**Kick-off: robot arm for unloading large moulding machines**

Moulding plants, and the integrators who equip them, want large parts taken out of the open mould without giving up floor beside the machine. We will build a six-axis robot arm that stands on a shelf above the machine and works downward into the mould. We expect to sell 400 a year.

What it must do:
- Handle 90 kg at a reach of 3.7 m from the swing axis to the wrist centre. The load's centre lies up to 240 mm beyond the tool flange.
- Bring the wrist centre 2.0 m below the top of the shelf.
- Swing with no dead sector. The three main axes run at 90°/s or more.
- Enter an opening of 400 mm between the mould halves, 600 mm deep, with the bare wrist turned square to the arm.
- Repeat to ±0.1 mm, as some users place inserts.

What it must fit:
- The shelf plate is 900 mm square. It takes eight M24 bolts, at ±298/±358 and ±358/±298 mm from its centre, and two Ø20 pins at 330/330 and −330/−330.
- Tool flange to ISO 9409-1-125-6-M10.
- Our 400 V three-phase drive cabinet, which stands on the floor.
- Mass up to 1,400 kg, for the shelf and the plants' cranes.

The hall has oil mist and hose-down cleaning, so electrics and gearing need IP65. The end stops must hold at full speed, reach and load, as ISO 10218-1 asks. The arm must not drop when power fails.

The arm may cost us €35,000 to build, without the cabinet.

We have a machine shop with gear cutting, sheet metal, welding and painting. Outside we use foundries, forges, moulders, extruders, hardening and grinding shops, electronics assemblers, and makers of motors, gear units and hydraulics.

# The design

**Getting past the shelf's edge**

The shelf decides the layout. Its edge lies 450 mm from the swing axis, and the wrist must go 2.0 m below its top. If I put the shoulder over the base, 590 mm up, a link arm pointing 70° down meets the shelf's level only 590/tan 70° = 215 mm out, so it hits the plate. I therefore let the column lean forward and carry the shoulder 750 mm ahead of axis 1. The link arm then passes down in front of the shelf.

The link arm is 1,350 mm long and the forearm 1,600, so the reach is 750 + 1,350 + 1,600 = 3,700 mm. With the link arm 70° down and the forearm hanging, the wrist centre lies 1,350 × sin 70° + 1,600 − 590 = 2,279 mm below the shelf's top.

**Carrying 90 kg that far out**

The load alone puts 90 × 9.81 × 3.405 m = 3,010 N m on axis 2. With the arm's own weight I estimate up to 8,070 N m. A drive for all of that would need 8,070/250 = 32 N m from the motor, more than the 27 that serve the other main axes. A counterbalancer takes most of it instead. A coil spring is the simple choice, but it would be bulky at this force and a stroke of nearly 400 mm. I use a hydraulic cylinder against two nitrogen accumulators. The rod side has π/4 × (80² − 40²) = 3,770 mm², so 100 bar pulls with 37.7 kN on a 200 mm crank. I estimate that 3,200 N m is left for the drive.

Cycloidal reducers suit the accuracy: one arc-minute of lost motion would be 1.1 mm at 3.7 m, so I want little backlash and high stiffness. Their own bearings carry the joints; only axis 5 has one more, at the far side of its fork. To hold the price down, six axes share two motor sizes, of 27 and 11 N m at rest, and axes 4 and 5 share one reducer.

| Axis | Total ratio | Motor speed at full axis speed | Rated / peak at the joint, N m | Motor torque at rated, N m |
|---|---|---|---|---|
| 1 | 225 | 3,560 rpm at 95°/s | 3,900 / 9,800 | 17.3 |
| 2 | 250 | 4,460 rpm at 107°/s | 5,600 / 16,000 | 22.4 |
| 3 | 220 | 4,180 rpm at 114°/s | 3,700 / 9,300 | 16.8 |
| 4, 5 | 90 | 4,350 and 3,900 rpm | 600 / 1,500 | 6.7 |
| 6 | 81 | 3,850 rpm | 410 / 900 | 5.1 |

These torques leave out gear losses. The motors run to 4,500 rpm. At 90°/s the 3,200 N m left on axis 2 takes 5.0 kW, and the larger motor gives 6 kW. The reducers are rated at 3,920, 7,000, 3,720, 600, 600 and 410 N m.

Axis 1 carries no weight about its own axis, so it needs torque only to accelerate. I estimate 4,500 kg m² with the arm stretched, and 9,800/4,500 = 2.2 rad/s² brings it to full speed in about 0.8 s. On axis 3 the load takes 90 × 9.81 × 2.055 = 1,810 N m and some 60 kg of wrist about 940, which leaves 950 N m for the forearm. On axis 5 the load takes 90 × 9.81 × 0.455 = 402 N m.

The link arm's waist is 192 mm wide and at least 96 deep, with 18 mm walls. Even the full 16 kN m gives no more than 41 MPa there. Fatigue, and the open lower end, which also takes the swing of axis 1, are still to be worked out.

**A wrist that fits between the mould halves**

Motors at the wrist would be the short way to drive it. But each is 120 mm square, more than 220 long and weighs 12 kg; three of them would fill the opening and add 36 × 9.81 × 1.6 = 570 N m on axis 3. I put them behind the elbow, where they balance part of the forearm. Three spur pairs drive three concentric shafts: tubes of 45/35 and 28/20 mm, and a 14 mm bar. Bevel gears turn the motion round the wrist. From the flange's face to the back of the wrist is then 215 + 107 = 322 mm, and the thicker Ø235 part of the forearm starts 668 mm behind the wrist centre.

The price of this is eight bevel gears and a coupling between the axes, which the controller must subtract. The spur teeth run at up to 23 m/s and need honing after hardening, and the bevels need lapping in pairs. Our shop can't finish hard flanks, so both go out.

**More than a full turn, and hard landings**

A fixed lug and block can't allow a full turn. The lug on axis 1 therefore pushes a slider along a bar until it stops, 81 mm to either side of the middle, which gives 185° either way.

A rubber buffer small enough to fit can't absorb a full-speed crash: on axis 2 it would have to take 5.3 kJ in about 125 cm³. So all three main axes fold steel. Each buffer must first bear the drive. On axis 2 that is 16,000/0.232 = 69 kN, against a yield load of 405 mm² × 235 MPa = 95 kN for a cup of 46/40 mm. On axis 3 it is 44 kN against 50 kN, but with the forearm level, load and wrist can add to the drive: (9,300 + 1,810 + 940)/0.209 = 58 kN. That cup needs a thicker wall, or the drive a lower peak. On axis 1 a polyurethane ring takes light contact, and a waved sleeve behind it folds. I estimate 6.2 kJ to absorb against 7.9 available on axis 1, 5.3 against 6.2 on axis 2, and 2.5 against 2.8 on axis 3. The stop is why axis 1 turns at no more than 95°/s. At 105°/s it would bring 6.2 × (105/95)² = 7.6 kJ, and 4% between two estimates is too little for a stop that people rely on. The lower speed adds about 0.1 s to a half-turn with the arm stretched. Axis 3 has the least to spare, 12%.

**Making the bodies at 400 a year**

The bodies are hollow and curved, with reducer seats that must lie true to each other. Welding them would take many formed plates and long jigs, and die-casting tools don't pay at this number. Sand castings with cores do. They ask for 1.5° of draft, open core prints and even walls: 16 mm in the base, 15 in the column, 18 in the link arm and 13 in the forearm.

Base, column, link arm and wrist body are ductile iron, which is cheap and more than twice as stiff as aluminium. The wrist body's neck is only Ø88, so it needs that stiffness in spite of the weight. The forearm's housing and the wrist's outer housing are A356, because iron would weigh about 2.6 times as much where it costs most torque. Tubes of 6061 lengthen the forearm; they are turned. The connection housing, its lid and the link arm's cover are laser-cut sheet.

**Cables, oil and the order of work**

Six motor cables, the data lead and an earth wire come up through axis 1, in a tube of 62 mm bore. That is why the motor stands 80 mm off the axis and drives a hollow reducer through a 20:60 gear pair. The harness loops across axis 2, and spreads the twist of axis 3 over 2,250 mm: 137.5° each way, or 61° a metre. No wire enters the wrist. The resolver board sits in a sealed box on the column.

Gears and reducers run in seven oil rooms, each with a fill and a drain plug. Base and column are open to water, and drain.

The column is built upside down, since both bolt rings of axis 1 go in from below. Then come the axis 2 drive, link arm, forearm, forearm tubes, and the wrist, which is finished on a bench. The harness is drawn in while the hand holes are open. The counterbalancer goes on without pressure and is charged last. Each wrist pinion has its own bearing, so a wrist motor comes off alone. Gauge cartridges at each joint find zero again after a repair.

**Against the brief**

- Reach 3.7 m: met, 3,700 mm. 90 kg: not shown yet. The static torques above suffice if the estimated weights hold and the forearm stays within its 950 N m on axis 3, which must be summed. The link arm's fatigue and open lower end are still to be worked out, and the reducers' life and tilting loads to be confirmed with their maker.
- 2.0 m below the shelf: met, 2,279 mm.
- No dead sector: met, 370° in all. 90°/s: met, 95°/s on the slowest main axis.
- Mould opening: met, 322 mm of the 400, and 668 mm deep for the 600 asked.
- ±0.1 mm: to be tested. The resolvers sit on the motors, so they don't see the gears wind up. At 3.7 m, 0.1 mm is 0.09 arc-minute, so lost motion and wind-up must be summed before release.
- Shelf plate: met. The base covers 806 × 818 mm of the 900 mm square and takes the given bolts and pins.
- Tool flange: met, six M10 on a 125 mm circle round a Ø80 centring bore. Cabinet: met, 400 V motors on one power plug, one data plug and an earth screw.
- 1,400 kg: met, about 1,200 kg.
- IP65: to be tested on motors, gear rooms, box and plugs.
- End stops: open until the cup of axis 3 bears drive and weight; then to be tested, by crushing buffers on a press and then by a full crash. After a crash the buffers are scrap, on axis 1 with slider, bar and lug; on axes 2 and 3 reducer, lug and anvil need inspection.
- Holding without power: every motor has a holding brake that closes when its 24 V supply fails; its torque isn't specified yet and must be set from the static torques, then tested under full load.
- €35,000: not costed. Shared motors and reducers, iron castings and one key section through the wrist serve it. Honing, lapping and dressing the edges of the large sheet parts by hand are still to be added.

design.py (build123d, millimetres) builds the pieces and their assembly, and ends with product, the parts list, where each made piece names the folder of its shop programs. Its other words: bodies: what moves as one, the first standing still; joins: how the copies of a body hold; joints: a tree, each at 0 in the pose drawn; after: joints that move first; stops: copies that meet at the end of a range; loops: pins that close a linkage; couples: gears, screws, belts and cables; followers: pushed along until they touch; springs: their two ends; cables: drawn only; order: each copy with the way it comes from, and how far; show: about six seconds of the product at work; stands: false if it is held, hung or bolted down; mounted: what a wall, door or bench holds; pushed: stays until it is moved on; yearly: how many are made in a year; spec: the ratings, loads, sizes and flows of such a product; drives: what moves each axis; tools: tool points with their payload; harnesses: wires and cables with their ends, holds and runs, cut to length; tolerances: datums, sizes and fits that matter, by piece. Part 1 of 5:

FILE: design.py
"""Shelf-mounted six-axis robot: 90 kg at 3.7 m."""
import functools
import math
from bisect import bisect
from itertools import accumulate
from typing import NamedTuple

from build123d import *


# Metric socket screws (ISO 4762): pitch, clearance hole, head, counterbore, key
METRIC = {3: (0.5, 3.4, 5.5, 6.5, 2.5), 4: (0.7, 4.5, 7, 8, 3), 5: (0.8, 5.5, 8.5, 10, 4), 6: (1, 6.6, 10, 11, 5), 8: (1.25, 9, 13, 14.5, 6),
          10: (1.5, 11, 16, 17.5, 8), 12: (1.75, 13.5, 18, 20, 10), 16: (2, 17.5, 24, 26, 14), 20: (2.5, 22, 30, 33, 17)}


class Bolts(NamedTuple):
    """A set of screws. Its place is the joint face, with z toward the heads."""
    size: int
    length: float
    grip: float
    spots: list = [(0, 0)]
    sink: float = 0

    @property
    def pitch(self):
        return METRIC[self.size][0]

    @property
    def tapped(self):
        return math.ceil(self.length - self.grip + 2 * self.pitch)

    @property
    def drilled(self):
        return self.tapped + math.ceil(2 * self.pitch)

    def heads(self, *places):
        return [place * Pos(x, y, self.grip) for place in places for x, y in self.spots]


class Port(NamedTuple):
    """Tapped holes of one size."""
    size: float
    pitch: float
    tapped: float
    drilled: float
    spots: list = [(0, 0)]


class Dowels(NamedTuple):
    """Parallel pins that stand half in each side of a joint face."""
    size: float
    length: float
    spots: list

    @property
    def depth(self):
        return self.length / 2 + 1

    def mouths(self, *places, above=False):
        return [place * Pos(x, y) * Rot(180 * above, 0, 0) for place in places for x, y in self.spots]


class Ring(NamedTuple):
    """A bearing, seal or bush."""
    bore: float
    outside: float
    width: float


class Buffer(NamedTuple):
    """The wall of a cup that folds up."""
    bore: float
    outside: float
    length: float
    cap: float


class Spur(NamedTuple):
    module: float
    teeth: int
    width: float

    @property
    def tip(self):
        return self.module * (self.teeth + 2)


class Bevel(NamedTuple):
    """A straight bevel gear that lies below its apex."""
    module: float
    teeth: int
    angle: float
    face: float

    @property
    def cone(self):
        return self.module * self.teeth / 2 / math.sin(math.radians(self.angle))

    def point(self, modules, toe=False):
        """Radius and height of the point so many modules above the pitch cone, at the heel or the toe."""
        a, k, h = math.radians(self.angle), 1 - toe * self.face / self.cone, modules * self.module
        return k * (self.cone * math.sin(a) + h * math.cos(a)), k * (h * math.sin(a) - self.cone * math.cos(a))


class Turned(NamedTuple):
    """Steps (diameter, length) along z from start; a pair of diameters is a taper."""
    outside: list
    inside: list = []
    start: float = 0

    @property
    def end(self):
        return self.start + sum(length for _, length in self.outside)

    def centred(self, ring, step, inside=False):
        """Where a ring stands that lies in the middle of one of the steps."""
        steps = self.inside if inside else self.outside
        return Pos(0, 0, self.start + sum(length for _, length in steps[:step]) + (steps[step][1] - ring.width) / 2)


class Key(NamedTuple):
    """DIN 6885 parallel key: sunk in the shaft, with room in the hub."""
    width: float
    height: float
    length: float
    sunk: float
    room: float


class Motor(NamedTuple):
    """Flange face at z = 0, shaft toward -z. Inner parts are (ring, z)."""
    side: float
    notch: float
    corner: float
    body: float
    cap: tuple
    pilot: float
    shaft: tuple
    key: Key
    bolts: Bolts
    bearing: Ring
    bearings_z: tuple
    stator: tuple
    brake: tuple
    resolver: tuple
    sockets: tuple

    @property
    def seat(self):
        return self.pilot + SEAT_PLAY


class Reducer(NamedTuple):
    """Carrier face at z = 0. The case's flange lies between two heights."""
    carrier: Turned
    case: Turned
    flange: tuple
    bearing: Ring
    bearings_z: tuple
    seal: Ring
    oring: tuple


def polar(radius, angle):
    return radius * math.cos(math.radians(angle)), radius * math.sin(math.radians(angle))


def circle(diameter, count, first=0):
    return [polar(diameter / 2, first + k * 360 / count) for k in range(count)]


def corners(x, y):
    return [(x / 2, y / 2), (-x / 2, y / 2), (-x / 2, -y / 2), (x / 2, -y / 2)]


# ---- Axes. In each link's frame x points outward along the link and y to the motor side.
SHOULDER_X, SHOULDER_Z = 750, 590
LINK_LENGTH = 1350
ARM_LENGTH, ARM_DROP = 1600, -41
FLANGE_X = 215
POSE = {"A1": -9.5, "A2": -71.5, "A3": 126, "A4": 20, "A5": -62, "A6": 0}
TRAVEL = {"A1": (-185, 185), "A2": (-120, 70), "A3": (-120, 155), "A4": (-350, 350), "A5": (-125, 125), "A6": (-350, 350)}
RATIO = {"A1": -75, "A2": 250, "A3": -220, "A4": -60, "A5": -60, "A6": 81}  # of the reducers

# ---- General
DRAFT = 1.5
SHEET, SHEET_BEND = 2.5, 3
LEAD_IN = 0.5
SEAL_CONE, SEAL_FLARE = 2, 2.3  # length and gain in diameter of the 30 degree lead-in that a seal or a blind fit passes
END_CONE, END_FLARE = 1.7, 2  # the same on long bars and tubes, where it is milled and ground
PLAY = 0.04  # comes off a spigot
SEAT_PLAY = 0.02  # the middle of H7, on a seat that is too wide for the boring head and is circle-milled to a gauge
TIGHT = 0.04  # goes on a pressed shaft
SNUG = 0.01  # bearing seats, k5 and M7
SLIP = 0.02  # comes off a diamond pin's head, f7
DRIVEN = 0.02  # goes on its shank, p6
TRUE_POSITION = 0.02  # of the holes for a pair of round dowels
LIGHT = 0.02  # the press of a keyed hub on a ground seat
END_PLAY = 0.1  # in a row of ball bearings
BACKLASH = 0.16
# The teeth run at up to 23 m/s, so the hardened gears go out to a gear shop, as no machine here finishes hard flanks:
# the spurs are honed to ISO 1328 grade 6, the bevels lapped and kept as pairs. The hob leaves this on each flank
HONING_STOCK = 0.02
RING_GAP = 2
LIP_SQUEEZE, SEAL_OVERSIZE, CUFF_STRETCH = 0.11, 0.1, 0.8
SMALL_KEY = Key(4, 4, 18, 2.5, 1.8)  # one size for all wrist shafts, whose walls are thin; 110 MPa at peak torque
SLIDING_WAY = SMALL_KEY._replace(width=4.05)  # D10, in the hubs that are pushed on blind
OIL_PORT, DEEP_OIL_PORT = Port(16, 1.5, 12, 32), Port(16, 1.5, 12, 66)  # DIN 906 plugs
# A mastering cartridge's pin drops into a notch in the other link when the axis stands at its mastering angle
MASTERING = {"A1": 0, "A2": -90, "A3": 90, "A4": 0, "A5": 0, "A6": 0}
GAUGE_PORT, GAUGE_HOLE, GAUGE_PIN, NOTCH, NOTCH_PILOT = Port(10, 1, 10, 13), 5, 3, 4, (1.5, 2)
SHORT_REACH, LONG_REACH = 18, 36  # from a cartridge's seat to the notched face
GAUGE_BLOCK, GAUGE_RISE = (12, 44, 21), 13
GAUGE_BOLTS = Bolts(4, 25, 16, [(0, -16), (0, 16)], 5)
# Dowels clock every part between a notch or cartridge and its link, so that the zero survives a refit
GAUGE_DOWELS, HOLDER_DOWELS = Dowels(4, 10, [(0, -8.5), (0, 8.5)]), Dowels(4, 10, [(8, -24), (8, 24)])
CASE_DOWELS = {"A1": Dowels(10, 30, [(203, 0)]), "A2": Dowels(10, 30, [(188, 0)]), "A3": Dowels(10, 30, [polar(139.5, 11.25)]), "Wrist": Dowels(6, 14, [polar(82, 7.5)])}
EXTENSION_DOWEL, ADAPTER_DOWEL, ROLL_DOWEL = (Dowels(6, 14, [polar(85, angle)]) for angle in (7.5, 25.5, 7.5))
# A dowel beside a register, or far from its fellow, is a diamond pin: its free half bears on two lands only, so that their distance may stray.
DIAMOND = (0.8, 1.5)  # the rhombus that trims that half, in diameters
DIAMOND_NECK, NECK_LENGTH = 0.68, 1  # the grinding relief under it
STUD_PORT = Port(8, 1.25, 15, 18)
SET_SCREW, SET_SCREW_LENGTH, DOG_POINT = Port(5, 0.8, 9, 11), 10, (3.5, 2.5)  # ISO 4028

# ---- Motors
MAIN_MOTOR = Motor(190, 31, 254, 200, (157, 46), 180, (32, 58), Key(10, 8, 40, 5, 3.3), Bolts(12, 35, 16, circle(215, 4, 45)), Ring(35, 72, 17), (3, 152),
                   (Ring(101, 168, 118), 28), (Ring(36, 130, 30), 173), (Ring(36, 72, 24), 212), (22, 130))
WRIST_MOTOR = Motor(120, 22, 152, 224, (104, 6), 110, (19, 50), Key(6, 6, 32, 3.5, 2.8), Bolts(8, 25, 12, circle(130, 4, 45)), Ring(20, 47, 14), (3, 142),
                    (Ring(61, 102, 112), 24), (Ring(21, 86, 30), 160), (Ring(21, 52, 22), 196), (16, 206))
MOTOR_KNOB, PILOT_HEIGHT, PILOT_DEPTH = (36, 10), 4, 5
PILOT_RECESS = 43  # round a wrist motor's shaft, down to its shoulder
MOTOR_PAD = 232
MAIN_SOCKET, WRIST_SOCKET = (26, 17), (21, 15, 18)  # M23 straight: across, high; M17 angled: across, axis height, mouth

# ---- Cycloidal reducers
A1_REDUCER = Reducer(Turned([(310, 89)], [(72, 68.9), (100.2, 10.2), (90.2, 9.9)]), Turned([(392, 7), (434, 88), (474, 25), (360, 2), (355.2, 4), (360, 2)], [(311, 128)], 6),
                     (13, 126), Ring(296, 362, 24), (22, 63), Ring(310, 340, 10), (355, 3, 130))
A2_REDUCER = Reducer(Turned([(280, 150)], [(33, 126), (56, 24)]), Turned([(340, 32), (400, 38), (350, 8), (345.2, 4), (350, 8), (330, 50)], [(281, 140)], 10), (42, 80),
                     Ring(266, 320, 26), (26, 112), Ring(280, 310, 10), (345, 3, 90))
A3_REDUCER = Reducer(Turned([(210, 125)], [(33, 125)]), Turned([(252, 40), (300, 30), (256, 6), (251.2, 4), (256, 6), (246, 29)], [(211, 115)], 10), (50, 80),
                     Ring(198, 238, 20), (24, 98), Ring(210, 236, 9), (251, 3, 88))
WRIST_REDUCER = Reducer(Turned([(120, 66)], [(57, 62.9), (63, 3.1)]), Turned([(148, 24), (144.8, 2.65), (148, 6.35), (178, 14), (134, 4), (130.8, 2.65), (134, 9.85)], [(121, 61.1), (50, 2.4)], 5),
                        (38, 52), Ring(112, 138, 10), (15, 39), Ring(120, 138, 6), (145, 2, 30.3))
A6_REDUCER = Reducer(Turned([(104, 51)], [(0, 5.9), (40.2, 39.2), (21, 5.9)]), Turned([(126, 15), (166, 12), (132, 2.5), (128.8, 2.65), (132, 13.85)], [(105, 46)], 5),
                     (20, 32), Ring(98, 122, 10), (15, 38), Ring(104, 120, 6), (129, 2, 35.8))
REDUCERS = {"A1": A1_REDUCER, "A2": A2_REDUCER, "A3": A3_REDUCER, "Wrist": WRIST_REDUCER, "A6": A6_REDUCER}
SPIGOT_DEPTH, A2_SEAT_DEPTH, A3_SEAT_DEPTH = 5, 22, 18
A1_CASE_BOLTS = Bolts(12, 80, 60, circle(406, 18, 10), 60)
A1_CARRIER_BOLTS = Bolts(16, 65, 38, circle(250, 12, 15), 3)
A2_CASE_BOLTS = Bolts(12, 60, 38, circle(376, 20, 9))
A2_CARRIER_BOLTS = Bolts(16, 45, 21, circle(232, 14), 20)
A3_CASE_BOLTS = Bolts(12, 55, 30, circle(279, 16))
A3_CARRIER_BOLTS = Bolts(16, 55, 32, circle(170, 12, 15), 3)
WRIST_CARRIER_BOLTS = Bolts(10, 70, 50, circle(96, 8, 22.5), 16)
# Two heavy spring pins, which give to the pitch of the bought holes. They alone bear the 1500 Nm peak: 16 of their 35 kN in shear, 105 MPa on the aluminium
CARRIER_DOWELS, SPRING_PIN_WALL = Dowels(10, 30, circle(96, 2)), 2
WRIST_ACCESS = (24, circle(96, 8, 43.5))  # holes in the case's end wall, for the carrier's screws
A4_CASE_BOLTS = Bolts(8, 20, 9, circle(164, 12), 20)
A5_CASE_BOLTS = Bolts(8, 30, 14, circle(164, 12, 15))
A6_CASE_BOLTS = Bolts(6, 22, 12, circle(150, 12, 15))  # their holes end short of the gear room
A6_CARRIER_BOLTS, A6_DOWEL_AT = Bolts(8, 20, 7, circle(62, 10, 18), 8), 43
A2_INPUT = Turned([(32, 117), (50, 58)], [(14.5, 7), (9, 120), (32, 48)], 15)
A3_INPUT = Turned([(32, 112), (35, 20), (30, 81), (50, 57)], [(14.5, 102), (9, 120), (32, 48)], 15)  # slim enough to draw out past the A4 shaft
WRIST_INPUT = Turned([(56, 63), (62, 3)], [((47, 45), 4), (45, 22), (41, 40)])  # its collar locates it between carrier and case
A6_INPUT = Turned([(40, 39), (20, 40.5), (15, 17.5)], start=6)
SHORT_KEY, A6_KEY_AT = SMALL_KEY._replace(length=14), (15, 94.5)
COLLAR_ORING, FACE_ORINGS = (131, 2, 57.3), {"A2": (60, 3), "A3": (60, 3), "Wrist": (110, 2)}
SEALING_WASHER = Ring(8.2, 13.9, 1)
A2_SEAL, A2_HOLE, A3_SEAL, A3_HOLE = Ring(50, 68, 8), 56, Ring(35, 52, 8), 42

# ---- Base frame
FOOT_HALF, FOOT_CORNER, FOOT_INNER, FOOT_TIP, FOOT_HEIGHT = 403, 280, 240, 358, 32
RIM_UNDER, RIM_FRONT, RIM_REAR = 18, 365, -415
ANCHOR_HOLE, ANCHOR_AT = 26, (298, 358)  # for eight M24
LOCATING_HOLE, LOCATING_AT = 20, 330
FRUSTUM = [(32, 328, 277, 213, 392), (226, 221, 254, 88, 387)]  # z; the end face's x and half width; the side face's half length and y
BASE_TOP_Z, BASE_SLOPE = 208, 3.5
BASE_WALL, BASE_CEILING = 16, 180
TOE = [(300, 32), (356, 32), (324, 86), (280, 86)]
TOE_WIDTH = 400
NECK, NECK_Z, NECK_HOLE = 368, 226, 140
POCKET_Y, POCKET_Z, POCKET_CORNER, POCKET_WALL = (275, 377), (99, 181), 12, 10
PORTAL_X, PORTAL_WIDTH, PORTAL_Z = -369, 430, 150
WINDOW, WINDOW_Z = (290, 76), 88
GAUGE_PAD, GAUGE_PAD_Z, GAUGE_PAD_ANGLE = (24, 56), 217.5, -80
A1_Z = NECK_Z - SPIGOT_DEPTH
BASE_CLAMP = (-195, 0)
PAN = [(345, 236), (306, 236), (306, 269), (236, 339), (236, 396)]  # a quarter of the floor under the cable loop
PAN_BOLTS = Bolts(5, 10, SHEET, corners(660, 300) + corners(240, 768))
DRAIN, PAN_DRAINS = 12, corners(520, 440)

# ---- Connection housing
HOOD_HALF, HOOD_Z, HOOD_FACET = 272, (34, 312.5), (8, 50)
HOOD_SIDE = [(-332, 34), (-226, 226), (-226, 230), (-272, 230), (-272, 291), (-254, 291), (-254, 312.5)]
LID_TIP, LID_LIP, LID_CUT = (-200, 150), 24, 486
PANEL, PANEL_THICK = (360, 104), 4
PANEL_BOLTS = Bolts(6, 16, SHEET + PANEL_THICK, corners(330, 70))
BRACKET, BRACKET_THICK, BRACKET_Z = (120, 40), 8, 110  # width at the panel and at the clamp
MOTOR_INLET, INLET_DEPTH = (111, 35), 34  # 24 B industrial connector
INLET_BOLTS = Bolts(4, 8, 3, corners(130, 32))
DATA_INLET, DATA_INLET_AT, EARTH_AT = 20, 95, -100  # M17 data socket and M8 earth screw
EARTH_BOLT, EARTH_NUT, DATA_THREAD = Bolts(8, 20, 0), (8, 13, 6.8), Port(DATA_INLET, 1, 12, 12)
DATA_SOCKET = Turned([(DATA_INLET, 24), (26, 4)], [(0, 16), (17, 12)], -24)

# ---- Axis 1 fittings
GUARD, GUARD_Z, GUARD_SEAM = Ring(474.2, 478.2, 75), 271, 0.5
GUARD_BOLTS, GUARD_ANGLES, GUARD_BOLT_Z = Bolts(5, 10, 2.1), (225, 275, 325), 334
LUG_Z, LUG_HEIGHT = 243, 27
LUG_PLAN = [(173, 131), (200, 131), (232, 62), (244, 30)]
LUG_FINGER, LUG_WIDTH = [(246, 243), (262, 239), (312, 239), (326, 252), (326, 270), (302, 288), (248, 280), (246, 270)], 60
LUG_BOLTS = Bolts(12, 30, 10, [(-74, 0), (74, 0)], 24)
LUG_SEAT_X = 204
LUG_DOWEL = (20, 40)  # takes the shear between lug and reducer
# The trailing stop slides on a bar between two buffers, each backed by a crush sleeve. The peak torque of A1 puts 33 kN on them, which the sleeve bears.
# In an overrun at full speed, reach and load the sleeve folds; the waves of its wall start each fold, so that the force stays even.
# Sleeve, buffer, slider, bar and lug are then replaced
TRAIL_X, TRAIL_Z, TRAIL_TRAVEL = -296, 190, 81
TRAIL_BLOCK, TRAIL_UNDER, TRAIL_DOG, TRAIL_TOP = (66, 60, 76), 41.7, 44, 85
TRAIL_BORE, TRACK_WIDTH, TRACK_Z = 50.2, 74, (148, 160)
TRAIL_BUFFER = Ring(49.5, 70, 12)
CRUSH_WAVES, CRUSH_WALL, CRUSH_FLOOR = [((64, 70), 11), ((70, 70), 2), ((70, 64), 11)] * 3 + [((64, 67), 6)], 3, 6
CRUSH_SLEEVE = Turned([((70, 64), CRUSH_FLOOR), *CRUSH_WAVES],
                      [(TRAIL_BORE, CRUSH_FLOOR), *[((a - 2 * CRUSH_WALL, b - 2 * CRUSH_WALL), length) for (a, b), length in CRUSH_WAVES]])
STOP_EAR, STOP_EAR_X, STOP_EAR_Z, STOP_EAR_HOLE = (104, 30), -280, 225, 51
STOP_EAR_Y = TRAIL_TRAVEL + TRAIL_BLOCK[1] / 2 + TRAIL_BUFFER.width + CRUSH_SLEEVE.end + 2 + STOP_EAR[1] / 2
STOP_BAR = Ring(0, 50, 2 * STOP_EAR_Y + STOP_EAR[1] + 4)
STOP_PLATE = Turned([(62, 6)], [(13.5, 6)])
CABLE_TUBE = Turned([(104, 5), (72 - 2 * PLAY, 4), (68.8, 2.65), (72 - 2 * PLAY, 5.35), (70, 159)], [((68, 62), 5), (62, 166), ((62, 67), 5)], -5)
TUBE_BOLTS, TUBE_ORING = Bolts(5, 12, 5, circle(88, 4, 45)), (69, 2, 5.3)
TUBE_SEAL, PINION_SEAL = Ring(70, 85, 8), Ring(45, 55, 7)
PINION_BEARING = Ring(45, 60, 22)  # 45 from the teeth; leaves 1.3 kN at peak torque to the motor's shaft
KEEPER_BOLTS = Bolts(6, 12, 3, circle(72, 2))  # their washers keep that bearing in
CENTRE_GEAR, A1_GEAR, A1_GEAR_Z = Spur(2, 60, 20), Spur(2, 20, 22), 311
A1_INPUT = Turned([(100, 10), (90, 11), (CENTRE_GEAR.tip, CENTRE_GEAR.width)], [(72, 41)], -21)
A1_PINION = Turned([(A1_GEAR.tip, A1_GEAR.width), (34, 16), ((45 - SEAL_FLARE, 45), SEAL_CONE), (45, 39), (48, 99)], [(14.5, 10), (9, 120), (32, 48)])
INPUT_BOLT = Bolts(8, 140, 120 + SEALING_WASHER.width)
CHIP_ROOM = 3.5  # under a blind keyway

# ---- Rotating column
COLUMN_Z, COLUMN_FLOOR, COLUMN_WALL = 347, 384, 15
# Trunk sections: lower x, z; upper x, z; width and fullness toward the motor and toward the link arm; width of the ridge's blend
TRUNK = [(243, 347, -243, 347, 243, 243, 2.05, 2.05, 4), (280, 374, -192, 462, 243, 205, 2.05, 2.1, 12), (315, 394, -78, 585, 242, 160, 2.05, 2.3, 20),
         (350, 404, 85, 674, 240, 120, 2.1, 2.6, 26), (392, 407, 262, 736, 236, 90, 2.25, 3, 26), (485, 400, 440, 783, 230, 70, 2.35, 3.5, 18),
         (615, 382, 605, 805, 225, 60, 2.4, 4, 16), (700, 372, 698, 809, 221, 58, 2.4, 4, 16), (750, 371, 750, 809, 220, 58, 2.4, 4, 16)]
RIDGE_RISE, RIDGE_SLOPE = 0.1, 0.008  # for each mm of the blend's width
WELL_FLOOR, WELL_RADIUS = 44, 151
WELL_REAR = [(-58, 151), (-148, 130), (-209, 93), (-235, 35), (-220, -14), (-157, -72), (-58, -138)]  # from the shoulder axis
WELL_WINDOW = (44, 92)  # for the motor's plugs
A2_MOTOR_Y, A2_Y, A2_SEAL_Y = 50, -150, 31
A2_BOSS, A2_BOSS_BACK, A2_POT, A2_POT_Y = 410, -30, 338, 18
RIB_RADII, RIB_WIDTH, RIB_ANGLES = (200, 256), 40, (-27, 81)
RIB_END, RIB_END_STEP = 8, 3  # the block at each end: degrees, and how far it stands out
PIVOT_X, TAIL_RADIUS = -300, 72
TAIL_TOP = [(350, 752), (258, 733), (166, 705), (75, 683), (-16, 668), (-107, 660), (-200, 658)]
TAIL_UNDER, TAIL_HEEL = 232, (-145, 376)
TAIL_NEAR = [(-390, 146), (-300, 168), (-150, 199), (-40, 211), (60, 208), (160, 183), (270, 124), (360, 52)]
TAIL_FAR = [(-390, -165), (-150, -163), (100, -138), (260, -85), (360, -35)]
TAIL_PANEL, TAIL_PANEL_DEPTH = [(125, 640), (-90, 606), (-208, 603), (-213, 560), (-122, 482)], 5
TAIL_RECESS, TAIL_RECESS_Y = 98, 128
TAIL_BOSS = 110
A1_MOTOR_Y, A1_MOTOR_Z = 80, 499
DECK, PEDESTAL, PEDESTAL_BORE = 34, 78, 50
HATCH = [(-135, 184), (-60, 196), (70, 194), (128, 176), (128, -95), (-135, -95)]
SIDE_PAD_Y, BOX_AT, OUTLET_AT = -104, (396, 615), (402, 462)
TUBE_COLLAR = (100, 6)  # keeps water from the cable tube
DRAINS_X, DRAIN_Y, DRAIN_SPOT_FACE = (-30, 30), -211, (18, 15)  # the drains let it out; each starts on a spot face
COLUMN_CLAMP = (-78, 245, 600)

# ---- Link arm
# Sections: x, half width, y of the inner and of the outer edges
BEAM = [(0, 182, -192, -350), (180, 163, -194, -350), (400, 120, -208, -336), (590, 101, -220, -325), (750, 96, -224, -320), (920, 102, -226, -319),
        (1080, 122, -228, -319), (1250, 144, -230, -319), (1350, 150, -230, -319)]
BEAM_CROWN, BEAM_RIDGE, BEAM_EDGE, BEAM_WALL = 28, 4, 8, 18  # the ridge falls so many degrees to each side
DRESS_PAD, DRESS_PADS_AT = (90, 36), ((-368, 430), (-351, 1000))  # for the user's hose holders: y, x
DRESS_HOLES = Port(8, 1.25, 11, 14, [(-27, 0), (27, 0)])
LOWER_HUB, LOWER_HUB_Y, UPPER_HUB, UPPER_HUB_Y = 380, -188, 312, -235
MOUTH, MOUTH_FLARE = 276, 24  # the beam's open end, which the balancer's rod sweeps past
# The side walls carry the swing of A1 into the hub: they stand on haunches, end in round noses and blend into its face
HAUNCH, HAUNCH_REACH = [(-206, 100), (-315, 165)], 560  # y and half width of the room between them; how far from the axis they have run out
HAUNCH_CORNER, ROOT_NOSE, ROOT_BLEND = 25, 30, 18
# The anvil of the A3 stop, below the elbow. Sections: angle, from and to a radius
A3_ANVIL, A3_ANVIL_Y, A3_ANVIL_EDGE, A3_ANVIL_LIP = [(160, 161, 237), (182, 183, 236)], -170, 24, (9, 1.5)
HUB_EAR, EAR_Y, HUB_FACE = (150, 230), -150, 350  # the ear carries crank pin and stop lug: how far out, across
HAND_HOLE, HAND_PAD, HAND_PAD_Y = 204, 256, -350
LINK_COVER, LINK_COVER_SEAM = (250, 8), 0.4  # two halves, which close round the laid cable set
LUG_THICK = 1  # a ring terminal's tongue
LINK_EARTH_BOLT, LINK_EARTH_AT, LINK_EARTH_PAD = Bolts(6, 10, LUG_THICK), (-381, 205), 28  # on a bare pad near the mouth: y, x
LINK_COVER_BOLTS = Bolts(6, 16, LINK_COVER[1], circle(230, 6))
LINK_CLAMP, LINK_GAUGE_X = (-356, 175, 0), -162

# ---- Stops of axes 2 and 3
# Each buffer is a capped cup of normalised steel on a cast lug. It bears the drive's peak torque; hit at full speed and rated load, it folds up
# against a cast anvil. The buffers lie behind the software limits, and are replaced once the axis has run into them.
OVERRUN = 0.8
A2_BUFFER, A3_BUFFER = Buffer(40, 46, 70, 5), Buffer(32, 36, 70, 10)  # the thicker cap overhangs its anvil
BUFFER_FLOOR, BUFFER_SPIGOT, BUFFER_PLAY = 5, (16, 5), 0.2  # the spigot takes the side load off the screw
BUFFER_BOLT = Bolts(6, 25, BUFFER_FLOOR + BUFFER_SPIGOT[1])
CAP_SPIGOT = 4  # pressed into the cup; a hole in the cap passes the screw's key
BUFFER_RIM, LUG_FLARE = 2, 8  # a lug's flanks flare into its foot
A2_BUFFER_AT, A2_BUFFER_AHEAD, A2_BUFFER_ANGLES, A2_BUFFER_Y = 232, 36, (65, 101), -100  # on the link arm
A2_LUG_FOOT, A2_LUG_FOOT_Y = 364, -136  # the ear is thicker outside this diameter
A2_ANVIL, A2_ANVIL_Y = (209, 256), -125  # on the column: from and to a radius
A2_BUTTRESSES = [(238, 20), (218, 40)], [(256, 21.5), (221, 22.5), (220, 36)]  # behind the rear anvil and the front one: radius, degrees
A3_BUFFER_AT, A3_BUFFER_Y, A3_LUG_DEPTH = 209, -179, 22  # on the arm housing
A3_LUG_FOOT, A3_LUG_FOOT_Y, A3_LUG_ROOT = (162, 250, -16, 24), -150, 137  # from and to a radius, from and to an angle

# ---- Counterbalancer; z runs from the tail pivot along the rod
BALANCER_Y, CRANK, CRANK_ANGLE, CRANK_FLAT = -230, 200, 86, 100
EYE_BEARING = Ring(40, 68, 38)
EYE, EYE_WIDTH, EYE_SHANK, EYE_NECK = 96, 40, 62, 50
EYE_BOLTS = Bolts(6, 12, 3, circle(80, 2, 90))  # their washers keep the bearing in
# Six screws clamp each pivot pin's flange with 60 MPa; the 38 kN pull takes 21 MPa off one side of it
PIVOT_PIN, PIVOT_Y = Turned([(50 + 2 * SNUG, 24), (98, 22), (48, 3), (40, 37.5)], start=-24), -186
PIVOT_BOLTS = Bolts(10, 30, 11, circle(74, 6), 11)
PIN_PLATE, PIN_BOLT = Turned([(48, 6)], [(13.5, 6)]), Bolts(12, 25, 6)
EYE_STUD, ROD_PORT = (20, 50, 22), Port(20, 2.5, 36, 42)  # size, length, length in the eye
# Both eyes are drawn tight to 120 kN, three times the pull, and thread-locked. The tail eye is set true to the accumulators before its screw is.
TAIL_BOLT = Bolts(20, 40, 16, sink=20)
CYLINDER_CAP = Turned([(100, 30), (79.6, 6)], start=EYE_SHANK)
BARREL, BARREL_Z = Ring(80, 100, 457), 92
BARREL_STEPS = Turned([BARREL[1:]], [(BARREL.bore, BARREL.width - END_CONE), ((BARREL.bore, BARREL.bore + END_FLARE), END_CONE)])
VENT_PORT, VENT_Z = Port(10, 1, 12, 14), 105
# Barrel and head are bored in line once they are welded. The rod rides on two guide bands only, and the iron stays 0.25 clear
PISTON_BAND, ROD_BAND = Ring(77, 80 - 2 * PLAY, 9.5), Ring(40 + 2 * PLAY, 43, 9.5)
PISTON = Turned([(79.5, 5), (PISTON_BAND.bore, 9.7), (79.5, 7.3), (71, 6), (79.5, 12)],
                [(33, 21), (22, 11), (40.05, 2.35), (43.2, 2.65), (40.05, 3)])
ROD_SOCKET, ROD_ORING = 8, (40, 2, 3.7)
PISTON_SEAL, PISTON_BOLT = Ring(71, 81.2, 4.5), Bolts(20, 40, 11)
ROD, ROD_LENGTH = 40, 652
ROD_STEPS = Turned([((ROD - END_FLARE, ROD), END_CONE), (ROD, ROD_LENGTH - 2 * END_CONE), ((ROD, ROD - END_FLARE), END_CONE)])
ROD_FLATS, ROD_FLATS_Z = (36, 22), 622  # for a spanner, under the bellows
HEAD_Z, HEAD_THICK, HEAD, HEAD_LOBE, HEAD_BORE, HEAD_SOCKET = 543, 50, 124, 60, 82, 6
ACCUMULATOR_AT, ACCUMULATOR_ANGLES = 137, (90, 210)
ACCUMULATOR, ACCUMULATOR_LENGTH, ACCUMULATOR_NECK, ACCUMULATOR_BOSS, GAS_VALVE = 158, 256, (50, 26), 84, (30, 26)
WELD_SEAM, WELD_SEAM_AT = 7, 48  # from the accumulator's middle
ACCUMULATOR_PORT, GALLERY_PORT, FILL_PORT = Port(22, 1.5, 17, 26), Port(14, 1.5, 14, 140), Port(14, 1.5, 14, 24)
GLAND = Turned([(HEAD_BORE - PLAY, 5), (77.2, 4), (HEAD_BORE - PLAY, 7), (122, 16), (54, 12)],
               [(40.5, 4), (ROD_BAND.outside, 9.7), (40.5, 4.3), (48, 6), (40.5, 20)], -16)
GLAND_FACING = (126, 1)  # cut square to the bore
GLAND_BOLTS, GLAND_ORING, ROD_SEAL = Bolts(10, 35, 16, circle(103, 6)), (77, 3, -9), Ring(39, 48, 4.5)
BELLOWS, BELLOWS_FOLDS = (46, 68, 1.5), 36  # it works between 180 and 570 long
BELLOWS_VENT, BELLOWS_VENT_IN = 4, 21  # two breather holes, so far from its small end
TOP_PRESSURE = 100  # bar with the link arm lowest; filled to 56 with it upright, against 45 of nitrogen
SPOT_FACES = {"accumulator": (44, 1), "fill": (24, 1), "gallery": (24, 3)}  # for the fittings' seals

# ---- Arm housing
# Sections: x, y to y, z to z
SLAB = [(-185, -100, 90, -189, 137), (-130, -90, 90, -180, 155), (-50, -78, 90, -170, 168), (50, -75, 90, -161, 161), (135, -75, 90, -154, 134),
        (230, -73, 81, -146, 91), (300, -70, 73, -140, 76), (460, -56, 57, -132, 72), (650, -30, 30, -112, 70)]
SLAB_EDGE, ARM_WALL = 25, 13
# Sections of the round part: x, half height, width toward the motor and toward the link arm
OGIVE = [(205, 52, 68, 50), (250, 66, 78, 60), (350, 85, 92, 80), (465, 100, 104, 98), (620, 114, 114, 114), (794, 117.5, 117.5, 117.5), (932, 117.5, 117.5, 117.5)]
ARM_REAR, ARM_FRONT, ARM_END_WALL, ARM_THROAT = SLAB[0][0], OGIVE[-1][0], 36, 112
A3_MOTOR_Y, A3_MOTOR_TURN, A3_Y = 95, -9.6, -200
A3_BOSS, A3_POT, A3_POT_Y, A3_PAD_BACK = 312, 249, -72, 60
BULGE, BULGE_X, BULGE_EDGE = (-168, -183, -20), -153, 30
HUB_POCKET, HUB_POCKET_X, HUB_WEB = 56, -139, 44  # its wall runs on into the reducer's boss
INLET_AT, INLET_Y = (312, 18), -84
A3_LEAD_AT, A3_LEAD_HOLE, A3_LEAD_PITCH = 144, 38, 44  # the plugs pass; the leads stay well above the drive shafts
ARM_CLAMP = (-44, 0, 62)

# ---- Wrist drive behind the elbow
PLATE_THICK, PLATE_EDGE, PLATE_STEP, PLATE_HOLE = 25, 4, 10, 43
WRIST_MOTOR_SPREAD, A6_MOTOR_DROP = 80, 63
PINION, WHEEL, A6_SPUR = Spur(2, 34, 16), Spur(2, 51, 16), Spur(2, 57, 16)
PLATE_BOLTS = Bolts(8, 40, PLATE_THICK, [(76, 41), (62, -116), (-68, -112), (-82, -2), (-138, 35), (-6, -118)])
SUNK_BOLTS = Bolts(8, 20, 6, [(-156, 140), (-128, 168), (-44, 168), (29, 168), (76, 121)], 19)  # under the two lower motors
PLATE_DOWELS, DOWEL = [(28, -118), (-56, 176)], (8, 20)
REAR_OUTLET, REAR_GLAND = (-60, 52), Port(40, 1.5, PLATE_THICK, PLATE_THICK)
GEAR_PLANES, BULKHEAD = (-145, -164, -183), (-126, -108)
GEAR_ROOM, PINION_HUB = 3.5, 34
CHAMBER_JOIN = (100, 268, 4, 50, -66)  # here the gear chamber's wall is one with the housing's side and floor: wide, high, corner, y, z
SEAL_BOSS, SEAL_BOSS_X, CHAMBER_SEAL_X = 90, -94, -106
# Each pinion stays in a bearing of the plate when its motor is drawn out or pushed in: a shoulder and a snap ring hold it both ways
PINION_RING, STEADY_RING, RING_GROOVE = Ring(33.9, 38.5, 1.5), Ring(54.6, 59.2, 1.5), 1.6  # SW 35 and SB 58
PINION_JOURNAL = [(35 + SNUG, 2.4), (PINION_RING.bore, RING_GROOVE), (35 + SNUG, 7)]
PINION_WAY = WRIST_MOTOR.key._replace(width=6.05)  # D10
A4_PINION = Turned([*PINION_JOURNAL, (38, 53), (PINION.tip, 16)], [(19 + SNUG, 80)], -64)
A5_PINION = Turned([*PINION_JOURNAL, (38, 34), (PINION.tip, 16)], [(19 + SNUG, 61)], -45)
A6_PINION = Turned([*PINION_JOURNAL, (38, 5), (A6_SPUR.tip, 16), (PINION_HUB, 16)], [(19 + SNUG, 48)], -16)
SOCKET_SWIVEL = (0, -40, 0)
# Pressed on its tube, a hub swells by 0.009 under its j5 bearing seat. The 6812 C3 then keeps 0.010 to 0.030 of clearance, the 6808 C4 0.006 to 0.024
A4_WHEEL = Turned([(WHEEL.tip, 16), (65, 3), (60 + SNUG / 2, 18)], [(52 - SNUG, 7), (47, 3), (42, 4), (45 - PLAY - LIGHT, 23)])
A5_WHEEL = Turned([(WHEEL.tip, 16), (43, 3), (40 + SNUG / 2, 12)], [(37 + 2 * SNUG, 7 + END_PLAY), (33, 1 - END_PLAY), (24, 2), (28 - PLAY - LIGHT, 21)])
A6_WHEEL = Turned([(25 + SNUG, 7), (28, 2), (A6_SPUR.tip, 16), (28, 3), (25 + SNUG, 7)], [(12, 10), (14 + PLAY, 25)], -9)
ROW_SHIM = Ring(31, 36.9, 1)  # picked to the measured row of wheels, to leave it 0.05 to 0.15 of end play
B6805, B6807, B6808 = Ring(25, 37, 7), Ring(35, 47, 7), Ring(40, 52, 7)
B6809, B6812, B6814 = Ring(45, 58, 7), Ring(60, 78, 10), Ring(70, 90, 10)
B6002, B6202, B6902, B6906 = Ring(15, 32, 9), Ring(15, 35, 11), Ring(15, 28, 7), Ring(30, 47, 9)
NEEDLE_CAGE = Ring(14, 20, 12)
# Steady bushes keep the inner shafts from whipping; their rubber jackets suit the drawn tubes' bores
A5_BUSH, A5_JACKET, A6_BUSH, A6_JACKET = Ring(28, 32, 20), Ring(32, 35.4, 20), Ring(14, 17, 14), Ring(17, 20.4, 14)
# The shafts' hardened, ground skins are the tracks of their seals. They end short of the shoulders in their front hubs, as the aluminium arm shrinks more in the cold
A4_SHAFT, A5_SHAFT, A6_SHAFT = Ring(35, 45, 1463), Ring(20, 28, 1538), Ring(0, 14, 1590)
SHAFT_X, BUSHES_X = (-130.5, -153.5, -181.5), (370, 890)
A5_SEAL, A6_SEAL = Ring(28, 35, 4), Ring(14, 20, 3)  # between the shafts, at both ends of each tube
A5_COUPLING = Turned([((38 - SEAL_FLARE, 38), SEAL_CONE), (38, 95)], [((32, 28), 3), (28, 22), (26, 48), (28, 24)], -238)
A6_COUPLING = Turned([(23, 46.5)], [((18, 14), 3), (14, 43.5)], -212)
KEY_IN = 11  # from a shaft's end to the middle of its key

# ---- Arm extension and roll housing
TUBE_BORE, TUBE_SPIGOT = 124, 134
EXTENSION = Turned([(TUBE_SPIGOT - PLAY, 4), (200, 148)], [(TUBE_BORE, 147), (TUBE_SPIGOT, 5)], -4)
ADAPTER = Turned([(TUBE_SPIGOT - PLAY, 4), (200, 30), ((200, 184), 102)], [(TUBE_BORE, 131), (TUBE_SPIGOT, 5)], -4)
ROLL_HOUSING = Turned([(TUBE_SPIGOT - PLAY, 4), (184, 133)], [(62, 12), (56, 89), (120, 3), (152, 33)], -4)
EXTENSION_BOLTS = Bolts(10, 120, 100, circle(160, 10), 48)
ADAPTER_BOLTS = Bolts(10, 100, 80, circle(160, 10, 18), 52)
ROLL_BOLTS = Bolts(10, 100, 80, circle(160, 10), 53)
STEADY = Turned([(TUBE_SPIGOT - PLAY, 10), (72, 5)], [(54, 3), (58 - SNUG, 7), (STEADY_RING.outside, RING_GROOVE), (58 - SNUG, 3.4)])
STEADY_RIM = STEADY.outside[0][1]
A4_SEAL = Ring(45, 62, 8)

# ---- Wrist body; x from the wrist centre
COLLAR = [(-254, 95), (-250, 99), (-237, 99), (-233, 95), (-214, 83), (-212, 80)]  # x, radius
WRIST_NECK = [(-211, 70), (-170, 56), (-125, 46), (-85, 44)]
A4_SEAT_X = -239
A4_X = A4_SEAT_X - WRIST_REDUCER.flange[1]
WRIST_BORES = [(178.5, 15), (134 + SEAT_PLAY, 17), (102, 14), (76, 36)]
WRIST_CORE, TEE, TEE_Y, TEE_FLANGE, TEE_FLANGE_Y, A5_Y = 69, 92, -48, 134, 32, 60
WRIST_SPIGOT = 3
QUILL = Turned([(100, 6), (76 - PLAY, 34), (65, 132)], [(52, 7), (47 - SNUG, 75 + END_PLAY), (43, 81 - END_PLAY), (47 - SNUG, 9)], -214)
QUILL_SEAL, CROSS_SEAL, FORK_SEAL = Ring(38, 52, 7), Ring(20, 28, 6), Ring(70, 85, 8)
QUILL_BOLTS = Bolts(5, 16, 6, circle(89, 4, 45))
FORK_RING = Ring(68.2, 72.8, 1.5)  # SW 70; keeps the fork bearing on the trunnion and leaves it 0.5 to float
# The trunnion's nose carries one of the cross shaft's bearings close behind the mitre
TRUNNION = Turned([((70 - SEAL_FLARE, 70 + SNUG), SEAL_CONE), (70 + SNUG, 1.9), (FORK_RING.bore, RING_GROOVE), (70 + SNUG, 24.5), (46 - PLAY, 6), (43, 15)],
                  [(B6202.outside - SNUG, 15), (28, 25), (B6202.outside - SNUG, B6202.width)], -78)
TRUNNION_BOLTS = Bolts(5, 25, 17, circle(56, 4, 45), 13)
LARGE_MITRE, SMALL_MITRE, SKEW = Bevel(2.5, 24, 45, 11), Bevel(2.5, 16, 45, 8), Bevel(3, 18, 22.5, 11)
SKEW_APEX = 160  # where the inclined shaft's axis meets axes 5 and 6
SKEW_SPAN = SKEW_APEX * math.sqrt(2)
NEEDLE_RACE = NEEDLE_CAGE.outside + TIGHT  # lets the needles pass the A6 coupling's seat; the A5 coupling's press then closes it to G6
# Shanks of the bevel gears, measured from the apex
A5_BEVEL_SHAFT = Turned([(28 + TIGHT, 24), (30 + SNUG, 99), (35, 6)], [(NEEDLE_RACE, 16), (18, 116), (28 - SNUG, 7)], -165)
A5_BEVEL_GEAR = Turned([(41 - PLAY, 39), (45 - PLAY, 26), (52, 23.5)], [(0, 68.5), (28, 30)], -124.5)
A6_BEVEL_SHAFT = Turned([(14 + TIGHT, 24.5), (14, 17.5), (15 + SNUG, 122), (18, 2)], start=-190)
CROSS_SHAFT = Turned([(15 - SNUG, 31), (15 + SNUG, 47.5), (20, 2.5)], start=-105)
INCLINED_SHAFT = Turned([(15 - SNUG, 18), (15 + SNUG, 80), (20, 3)], start=-171)
A6_BEVEL_GEAR = Turned([(26, 2)], [(15, 18)], -72)
CROSS_GEAR = Turned([(20, 2), (26, 13.5)], [(15, 31.5)], -85.5)
INCLINED_GEAR = Turned([(21, 3.3)], [(15, 19)], -73.3)
KEYS = {"A5 shaft": (28, -153), "A5 gear": (45, -73), "A6 shaft": (14, -178), "cross": (15, -85)}  # shaft, height

INCLINED_KEY = (15, -162.5, SHORT_KEY)
NOSE_BEARING_X = A5_BEVEL_SHAFT.start + sum(length for _, length in A5_BEVEL_SHAFT.inside[:-1])
GEAR_BOLT, GEAR_WASHER = Bolts(6, 16, 3), Ring(6.4, 17, 3)
SMALL_SHIM, LARGE_SHIM = Ring(15.1, 20, 0.5), Ring(45.1, 55, 0.5)  # picked at assembly, to set each bevel pair's backlash
BLOCK, BLOCK_RISE, BLOCK_EDGE, BLOCK_SEAT = (72, 36, 26), 18, 2, (80, 33)  # the pillow block's foot: wide, high, long
# Its barrel reaches up to both gears, so that the two 6002 stand 71 apart: 310 N each at rated torque (29,000 h at full speed), 680 N at the peak
BLOCK_BARREL, BLOCK_NOSE, BLOCK_BLEND, BLOCK_TROUGH = 40, 27, 8, 45
BLOCK_BOLTS = Bolts(6, 35, 26, [(-27, 0), (27, 0)], 10)
BLOCK_DOWEL, BLOCK_DOWELS, BLOCK_DOWEL_DEPTH = (5, 40), [(19.5, 7), (-19.5, -7)], 8
# Spacers between the inner rings keep the gear screws' force off the balls
INCLINED_GAP, CROSS_GAP = BLOCK[2] + 2 * (BLOCK_NOSE - B6002.width), TRUNNION.inside[1][1]
INCLINED_SPACER = Turned([(20, INCLINED_GAP)], [(15.25, INCLINED_GAP)])
# This one is the track of the cross seal too: hardened, plunge-ground, coned for the lip, and pressed oil-tight on its shaft
CROSS_SPACER = Turned([(20, CROSS_GAP - END_CONE), ((20, 20 - END_FLARE), END_CONE)], [(15 + SNUG - LIGHT, CROSS_GAP)])

# ---- Swing housing
FORK_GAP = 52
A5_DRUM = [(52, 98), (56, 103), (74, 103), (78, 107), (96, 107), (98, 105), (100, 107), (122, 107)]  # y, radius
YOKE = [(0, -90, 98, 88, 4), (70, -90, 108, 90, 3.2), (120, -92, 98, 92, 2.3), (150, -93, 93, 93, 2), (188, -90, 90, 90, 2)]  # x, y to y, half height, fullness
THROAT = [(61, 0), (96, 55), (130, 92), (160, 118)]  # clears the neck at full bend
CHEEK, CHEEK_Y, CHEEK_NOSE, CHEEK_CORNER, CHEEK_RIM, CHEEK_FLOOR = 184, -96, (110, 34), 27, 14, -66
FORK_BOSS, FORK_BOSS_Y = 106, -72
DOME_SEAT, DOME_BORE, DOME_ORING = 196, 181, (193, 2, -13.7)
# The set screws' dog points stand 2.2 deep in a groove of the spigot: warm oil puts 370 N on each
DOME_GROOVE = (191.6, 4)
DOME = Turned([(DOME_SEAT - PLAY, 3), (DOME_SEAT - 3.2, 2.65), (DOME_SEAT - PLAY, 3.55), DOME_GROOVE, (DOME_SEAT - PLAY, 4.8), (212, 10)], start=-18)
DOME_RISE, DOME_WALL, DOME_ANGLES, DOME_SCREW_Y = 30, 7, (60, 180, 300), 115
# Side cover sections: height; centre and diameter of the round end; how far the nose's corners move back and inward, and their diameter
SIDE_COVER = [(0, 0, 184, 0, 0, 54), (14, 0, 183, 0, 0, 53), (26, 0, 174, 6, 0, 50), (48, 10, 130, 36, 10, 48), (54, 14, 110, 44, 14, 42)]
SIDE_COVER_ROOM = [(0, 0, 156, 0, 0, 26), (22, 0, 153, 6, 0, 24), (44, 10, 118, 38, 10, 36), (48, 14, 104, 46, 14, 34)]
GASKET = 0.5
SIDE_COVER_SPOTS = [(*polar(85, a), a) for a in (95, 150, 210, 265)] + [(66, -69.5, -73), (124, -48, -45), (124, 48, 45), (66, 69.5, 73)]  # x, y, way outward
SIDE_COVER_BOLTS = Bolts(5, 20, 9, [(x, y) for x, y, _ in SIDE_COVER_SPOTS])
SCALLOP, SCALLOPS = 18, [(x + polar(4, a)[0], y + polar(4, a)[1]) for x, y, a in SIDE_COVER_SPOTS]  # round the screw heads
A6_X, A6_MOUTH = 192, 169
GEAR_TUNNEL, GEAR_LIFT = 68, 12.5
HOLDER, HOLDER_AT, HOLDER_Y = (34, 66, 14), (160, -4), 96
HOLDER_PAD = (44, 96)
HOLDER_BOLTS = Bolts(5, 16, 8, [(-6, -24), (-6, 24)], 6)
CARTRIDGE, CAP_SLOT, CARTRIDGE_SEAT = (22, 10), 2, 24

# ---- Tool flange, ISO 9409-1-125-6-M10
SKIRT, SKIRT_LEAN = ((146, 160), 10), 35  # reaches back into the mouth, and carries the mastering notch
TOOL_FLANGE = Turned([SKIRT, (160, 25)], [(128, 8), (104, 4), (0, 15), (80, 8)], -35)
TOOL_PITCH = 125
TOOL_HOLES, TOOL_PIN = Port(10, 1.5, 16, 20, circle(TOOL_PITCH, 6, 30)), (10, 12)

# ---- Resolver box and cable holders
BOX, BOX_DEPTH, BOX_WALL, BOX_FLOOR, BOX_CORNER = 170, 46, 9, 8, 12
BOX_WINDOW, BOX_WINDOW_AT = (126, 26), -50
ENTRY, ENTRY_Z, ENTRY_ROW, ENTRY_HOLE, ENTRY_PITCH = (129, 29, 12), -20, -53, 5.5, 18  # rubber block in the column's window
BOX_GASKET = 1  # one under the lid and one under the floor, each with screws all round
BOX_BOLTS = Bolts(6, 20, BOX_FLOOR, [(-66, -14), (66, -14), (-40, 66), (40, 66), (-60, -70), (0, -70), (60, -70)])
BOX_LID_BOLTS = Bolts(4, 12, 3, corners(161, 80) + corners(80, 161))
BOARD, BOARD_HOLE, BOARD_AT, STANDOFF = (146, 66, 1.6), 3.2, 38, 10
HEADER_PITCH, HEADER_PEGS = 20.5, (3, 7.7, 4.6)  # Micro-Fit 2x5 headers: peg, spacing, from the edge
HEADER_SLOTS = {1: -3, 3: -2, 4: -1, 7: 0, 5: 1, 6: 2, 2: 3}  # J1 to J6 for the resolvers, J7 for data
BOARD_BOLTS = Bolts(3, 6, BOARD[2], [(x, y) for x in (-68, 0, 68) for y in (-9, 28)])
STANDOFF_HOLES = Port(3, 0.5, BOX_FLOOR, BOX_FLOOR, [(x, y + BOARD_AT) for x, y in BOARD_BOLTS.spots])
CONDUIT, CONDUIT_HOLE, CONDUIT_FLANGE, CONDUIT_PAD = 42, 50, (84, 58, 8), (96, 66)
CONDUIT_BOLTS = Bolts(6, 16, CONDUIT_FLANGE[2], [(-33, 0), (33, 0)])
CABLE_GUIDE = Turned([(CONDUIT_HOLE - 0.5, 8), (55, 20)], [((47, 44), 4), (44, 20), ((44, 51), 4)], -8)  # the bundle turns freely in it
SLEEVE, CLAMP_WIDTH, CLAMP_BAND = 30, 20, 4
CLAMP_REACH, CLAMP_TURNS = (30, 58, 42, 26), (0, 0, 0, 0)  # in base, column, link arm and arm
SIGNAL_CABLE, MAIN_CABLE, WRIST_CABLE = 5.4, 14.2, 8.8
SIGNAL_GROMMET, POWER_GROMMET = (Turned([(A3_LEAD_HOLE + 0.6, 12), (A3_LEAD_HOLE + 4, 3)], [(cable - 0.2, 15)], -12) for cable in (SIGNAL_CABLE, MAIN_CABLE))
CLAMP_SIZES = ("large", "large", "conduit", "small")
CLAMP_BORES = {"large": 37, "conduit": CONDUIT, "small": 22}


# ---- Places
FLIP = Rot(180, 0, 0)


def on_x(x, y=0, z=0):
    return Location(Plane((x, y, z), x_dir=(0, 1, 0), z_dir=(1, 0, 0)))


def on_y(y, x=0, z=0):
    return Location(Plane((x, y, z), x_dir=(1, 0, 0), z_dir=(0, 1, 0)))


def off_x(x, y=0, z=0):
    return on_x(x, y, z) * FLIP


def off_y(y, x=0, z=0):
    return on_y(y, x, z) * FLIP


def up(z):
    return Pos(0, 0, z)


def radial(radius, angle, z=0):
    """On a cylinder about z, looking outward."""
    return Rot(0, 0, angle) * on_x(radius, 0, z)


def meshed(place, gear, mate_place, mate):
    """The place, turned until a gap faces the mate's tooth."""
    def bearing(a, b):
        v = (a.inverse() * b * up(-50)).position
        return math.degrees(math.atan2(v.Y, v.X))
    return place * Rot(0, 0, bearing(place, mate_place) + (mate.teeth * bearing(mate_place, place) - 180) / gear.teeth)


def buffer_seats(buffer, plane, radius, ahead, *angles):
    """Where two buffers stand on a lug's drafted flanks. Their axes touch a circle at these angles."""
    height = BUFFER_FLOOR + buffer.length + buffer.cap
    return [plane * Rot(0, 0, angle) * Pos(radius, 0) * Rot(90 * way, 0, 0) * up(ahead) * Rot(-DRAFT * way, 0, 0) * up(-height)
            for way, angle in zip((1, -1), angles)]


def pull(angle):
    """From the counterbalancer's tail pivot to its crank pin, at an angle of A2."""
    return (Pos(SHOULDER_X, 0, SHOULDER_Z) * Rot(0, angle, 0) * CRANK_PIN).position - TAIL_PIN.position


BASE = Rot(0, 0, 180)
COLUMN = BASE * Rot(0, 0, POSE["A1"])
LINK = COLUMN * Pos(SHOULDER_X, 0, SHOULDER_Z) * Rot(0, POSE["A2"], 0)
ARM = LINK * Pos(LINK_LENGTH, 0, 0) * Rot(0, POSE["A3"], 0)
WRIST = ARM * Pos(ARM_LENGTH, 0, ARM_DROP) * Rot(POSE["A4"], 0, 0)
SWING = WRIST * Rot(0, POSE["A5"], 0)
SHOULDER = (SHOULDER_X, SHOULDER_Z)

# On the base
ANCHORS = [spot for a, b in (ANCHOR_AT, ANCHOR_AT[::-1]) for spot in corners(2 * a, 2 * b)]
LOCATING = corners(2 * LOCATING_AT, 2 * LOCATING_AT)[::2]
PORTAL = off_x(PORTAL_X, 0, WINDOW_Z)
TRAIL = Pos(TRAIL_X, 0, TRAIL_Z)
BAR_ENDS = [TRAIL * side for side in (off_y(-STOP_BAR.width / 2), on_y(STOP_BAR.width / 2))]
TRAIL_ENDS = [TRAIL * side(0) * up(TRAIL_TRAVEL + TRAIL_BLOCK[1] / 2) for side in (off_y, on_y)]
BASE_STUD = Pos(*BASE_CLAMP, BRACKET_Z) * FLIP
PAN_SEAT = up(RIM_UNDER) * FLIP
A1_BLOCK = Rot(0, 0, GAUGE_PAD_ANGLE) * Pos(A1_REDUCER.case.outside[0][0] / 2 + LONG_REACH - GAUGE_BLOCK[0] / 2, 0, GAUGE_PAD_Z)
# On the column
A1_MOTOR = Pos(0, A1_MOTOR_Y, A1_MOTOR_Z)
A1_RECESS = A1_Z + A1_REDUCER.case.end + 1 - COLUMN_Z
A1_OIL = Pos(-80, -60, COLUMN_FLOOR)
LUG_SEAT = on_x(LUG_SEAT_X, 0, LUG_Z + LUG_HEIGHT / 2)
LUG_DOWEL_SEAT = LUG_SEAT * up(A1_REDUCER.case.outside[1][0] / 2 - LUG_SEAT_X)
PINION_SEAT = Pos(0, A1_MOTOR_Y, COLUMN_Z + A1_RECESS) * FLIP
COLUMN_DRAINS = [off_y(DRAIN_Y, x, COLUMN_FLOOR + DRAIN / 2 + 0.5) for x in DRAINS_X]
A2_MOTOR = on_y(A2_MOTOR_Y, *SHOULDER) * Rot(0, 0, 180)
A2_SEAT = off_y(A2_Y + A2_REDUCER.flange[1], *SHOULDER)
A2_ANVILS = [off_y(0, *SHOULDER) * Rot(0, 0, face - end + past) for face, end, past in zip(A2_BUFFER_ANGLES[::-1], TRAVEL["A2"], (OVERRUN, -OVERRUN))]
TAIL_PIN = off_y(PIVOT_Y, PIVOT_X, SHOULDER_Z)
BOX_SEAT, OUTLET = off_y(SIDE_PAD_Y, *BOX_AT), off_y(SIDE_PAD_Y, *OUTLET_AT)
COLUMN_STUD = on_y(*COLUMN_CLAMP)
GUARD_SEATS = [radial(A1_REDUCER.case.outside[2][0] / 2, a, GUARD_BOLT_Z) for a in GUARD_ANGLES]
# On the motors and reducers
MAIN_MOUTHS = [on_x(MAIN_MOTOR.side / 2 + MAIN_SOCKET[1], s * MAIN_MOTOR.sockets[0], MAIN_MOTOR.sockets[1]) for s in (-1, 1)]
CASE_PLUGS = {name: [radial(REDUCERS[name].case.outside[1][0] / 2, a, REDUCERS[name].flange[0] + z) for a in angles]
              for name, z, angles in (("A1", 12, [280]), ("A2", 16, [90, 270]), ("A3", 16, [101.25, 281.25]))}
BLOCK_GAUGE = on_x(GAUGE_BLOCK[0] / 2, 0, GAUGE_RISE)
# On the link arm
LOWER_SEAT, UPPER_SEAT = off_y(A2_Y), off_y(A3_Y, LINK_LENGTH)
CRANK_PIN = off_y(PIVOT_Y, *polar(CRANK, CRANK_ANGLE))
A2_BUFFERS = buffer_seats(A2_BUFFER, on_y(A2_BUFFER_Y), A2_BUFFER_AT, A2_BUFFER_AHEAD, *[-angle for angle in A2_BUFFER_ANGLES[::-1]])[::-1]
EAR_AT = polar(HUB_EAR[0], sum(A2_BUFFER_ANGLES) / 2)
A2_LUG_Y = A2_BUFFERS[0].position.Y + A2_BUFFER.outside / 2 + BUFFER_RIM
LINK_GAUGE = off_y(A2_Y + A2_REDUCER.case.start - LONG_REACH, LINK_GAUGE_X)
A3_BLOCK = on_y(A3_Y + SPIGOT_DEPTH, LINK_LENGTH + A3_REDUCER.case.outside[0][0] / 2 + SHORT_REACH - GAUGE_BLOCK[0] / 2)
HAND_SEAT = off_y(HAND_PAD_Y, LINK_LENGTH)
DRESS_SEATS = [off_y(*spot) for spot in DRESS_PADS_AT]
LINK_STUD = on_y(*LINK_CLAMP)
LINK_EARTH = off_y(*LINK_EARTH_AT)
LINK_SPOT_FACE = (30, LINK_GAUGE.position.Y - LOWER_HUB_Y)
# On the arm
A3_MOTOR = on_y(A3_MOTOR_Y) * Rot(0, 0, A3_MOTOR_TURN)
A3_LEADS = [(A3_LEAD_AT, -A3_LEAD_PITCH), (A3_LEAD_AT, 0)]
A3_SEAT = off_y(A3_Y + A3_REDUCER.flange[1])
A3_BUFFERS = buffer_seats(A3_BUFFER, off_y(A3_BUFFER_Y), A3_BUFFER_AT, 0, A3_ANVIL[1][0] + TRAVEL["A3"][1] + OVERRUN, A3_ANVIL[0][0] + TRAVEL["A3"][0] - OVERRUN)
A3_LUG_Y = A3_BUFFERS[0].position.Y - A3_BUFFER.outside / 2 - BUFFER_RIM
INLET = off_y(INLET_Y, *INLET_AT)
ARM_BACK, ARM_NOSE = off_x(ARM_REAR), on_x(ARM_FRONT, 0, ARM_DROP)
ARM_STUD = on_y(*ARM_CLAMP)
PLATE_X = ARM_REAR - PLATE_THICK
NEAR_MOTOR_Y = math.sqrt((PINION.module * (PINION.teeth + WHEEL.teeth) / 2) ** 2 - WRIST_MOTOR_SPREAD ** 2)
FAR_MOTOR_Y = -math.sqrt((A6_SPUR.module * A6_SPUR.teeth) ** 2 - A6_MOTOR_DROP ** 2)
WRIST_MOTOR_AT = [(NEAR_MOTOR_Y, ARM_DROP + WRIST_MOTOR_SPREAD), (NEAR_MOTOR_Y, ARM_DROP - WRIST_MOTOR_SPREAD), (FAR_MOTOR_Y, ARM_DROP - A6_MOTOR_DROP)]
WRIST_MOTOR_SEATS = [off_x(PLATE_X + step, *at) * Rot(0, 0, turn) for at, step, turn in zip(WRIST_MOTOR_AT, (0, 0, PLATE_STEP), (180, -90, -90))]
PLATE_OIL = [off_x(PLATE_X, y, z) for y, z in ((36, ARM_DROP), (-46, -20))]
CHAMBER_SEAL_SEAT = off_x(CHAMBER_SEAL_X, 0, ARM_DROP)
# On the roll housing
ROLL_FLOOR = ARM_LENGTH + A4_X - ARM_FRONT - EXTENSION.end - ADAPTER.end
ROLL_GAUGE = radial(ROLL_HOUSING.outside[1][0] / 2, 162, ROLL_HOUSING.end - 16)
ROLL_OIL = [radial(ROLL_HOUSING.outside[1][0] / 2, a, 45) for a in (126, 234)]
# On the wrist body
TEE_OIL = [on_y(0) * radial(TEE / 2, a) for a in (-60, 60)]
# On the swing housing
DOME_FACE = on_y(A5_DRUM[-1][0])
SWING_GAUGE = on_y(0) * radial(A5_DRUM[1][1], -66, A5_Y)
FORK_SEAT = off_y(FORK_BOSS_Y)
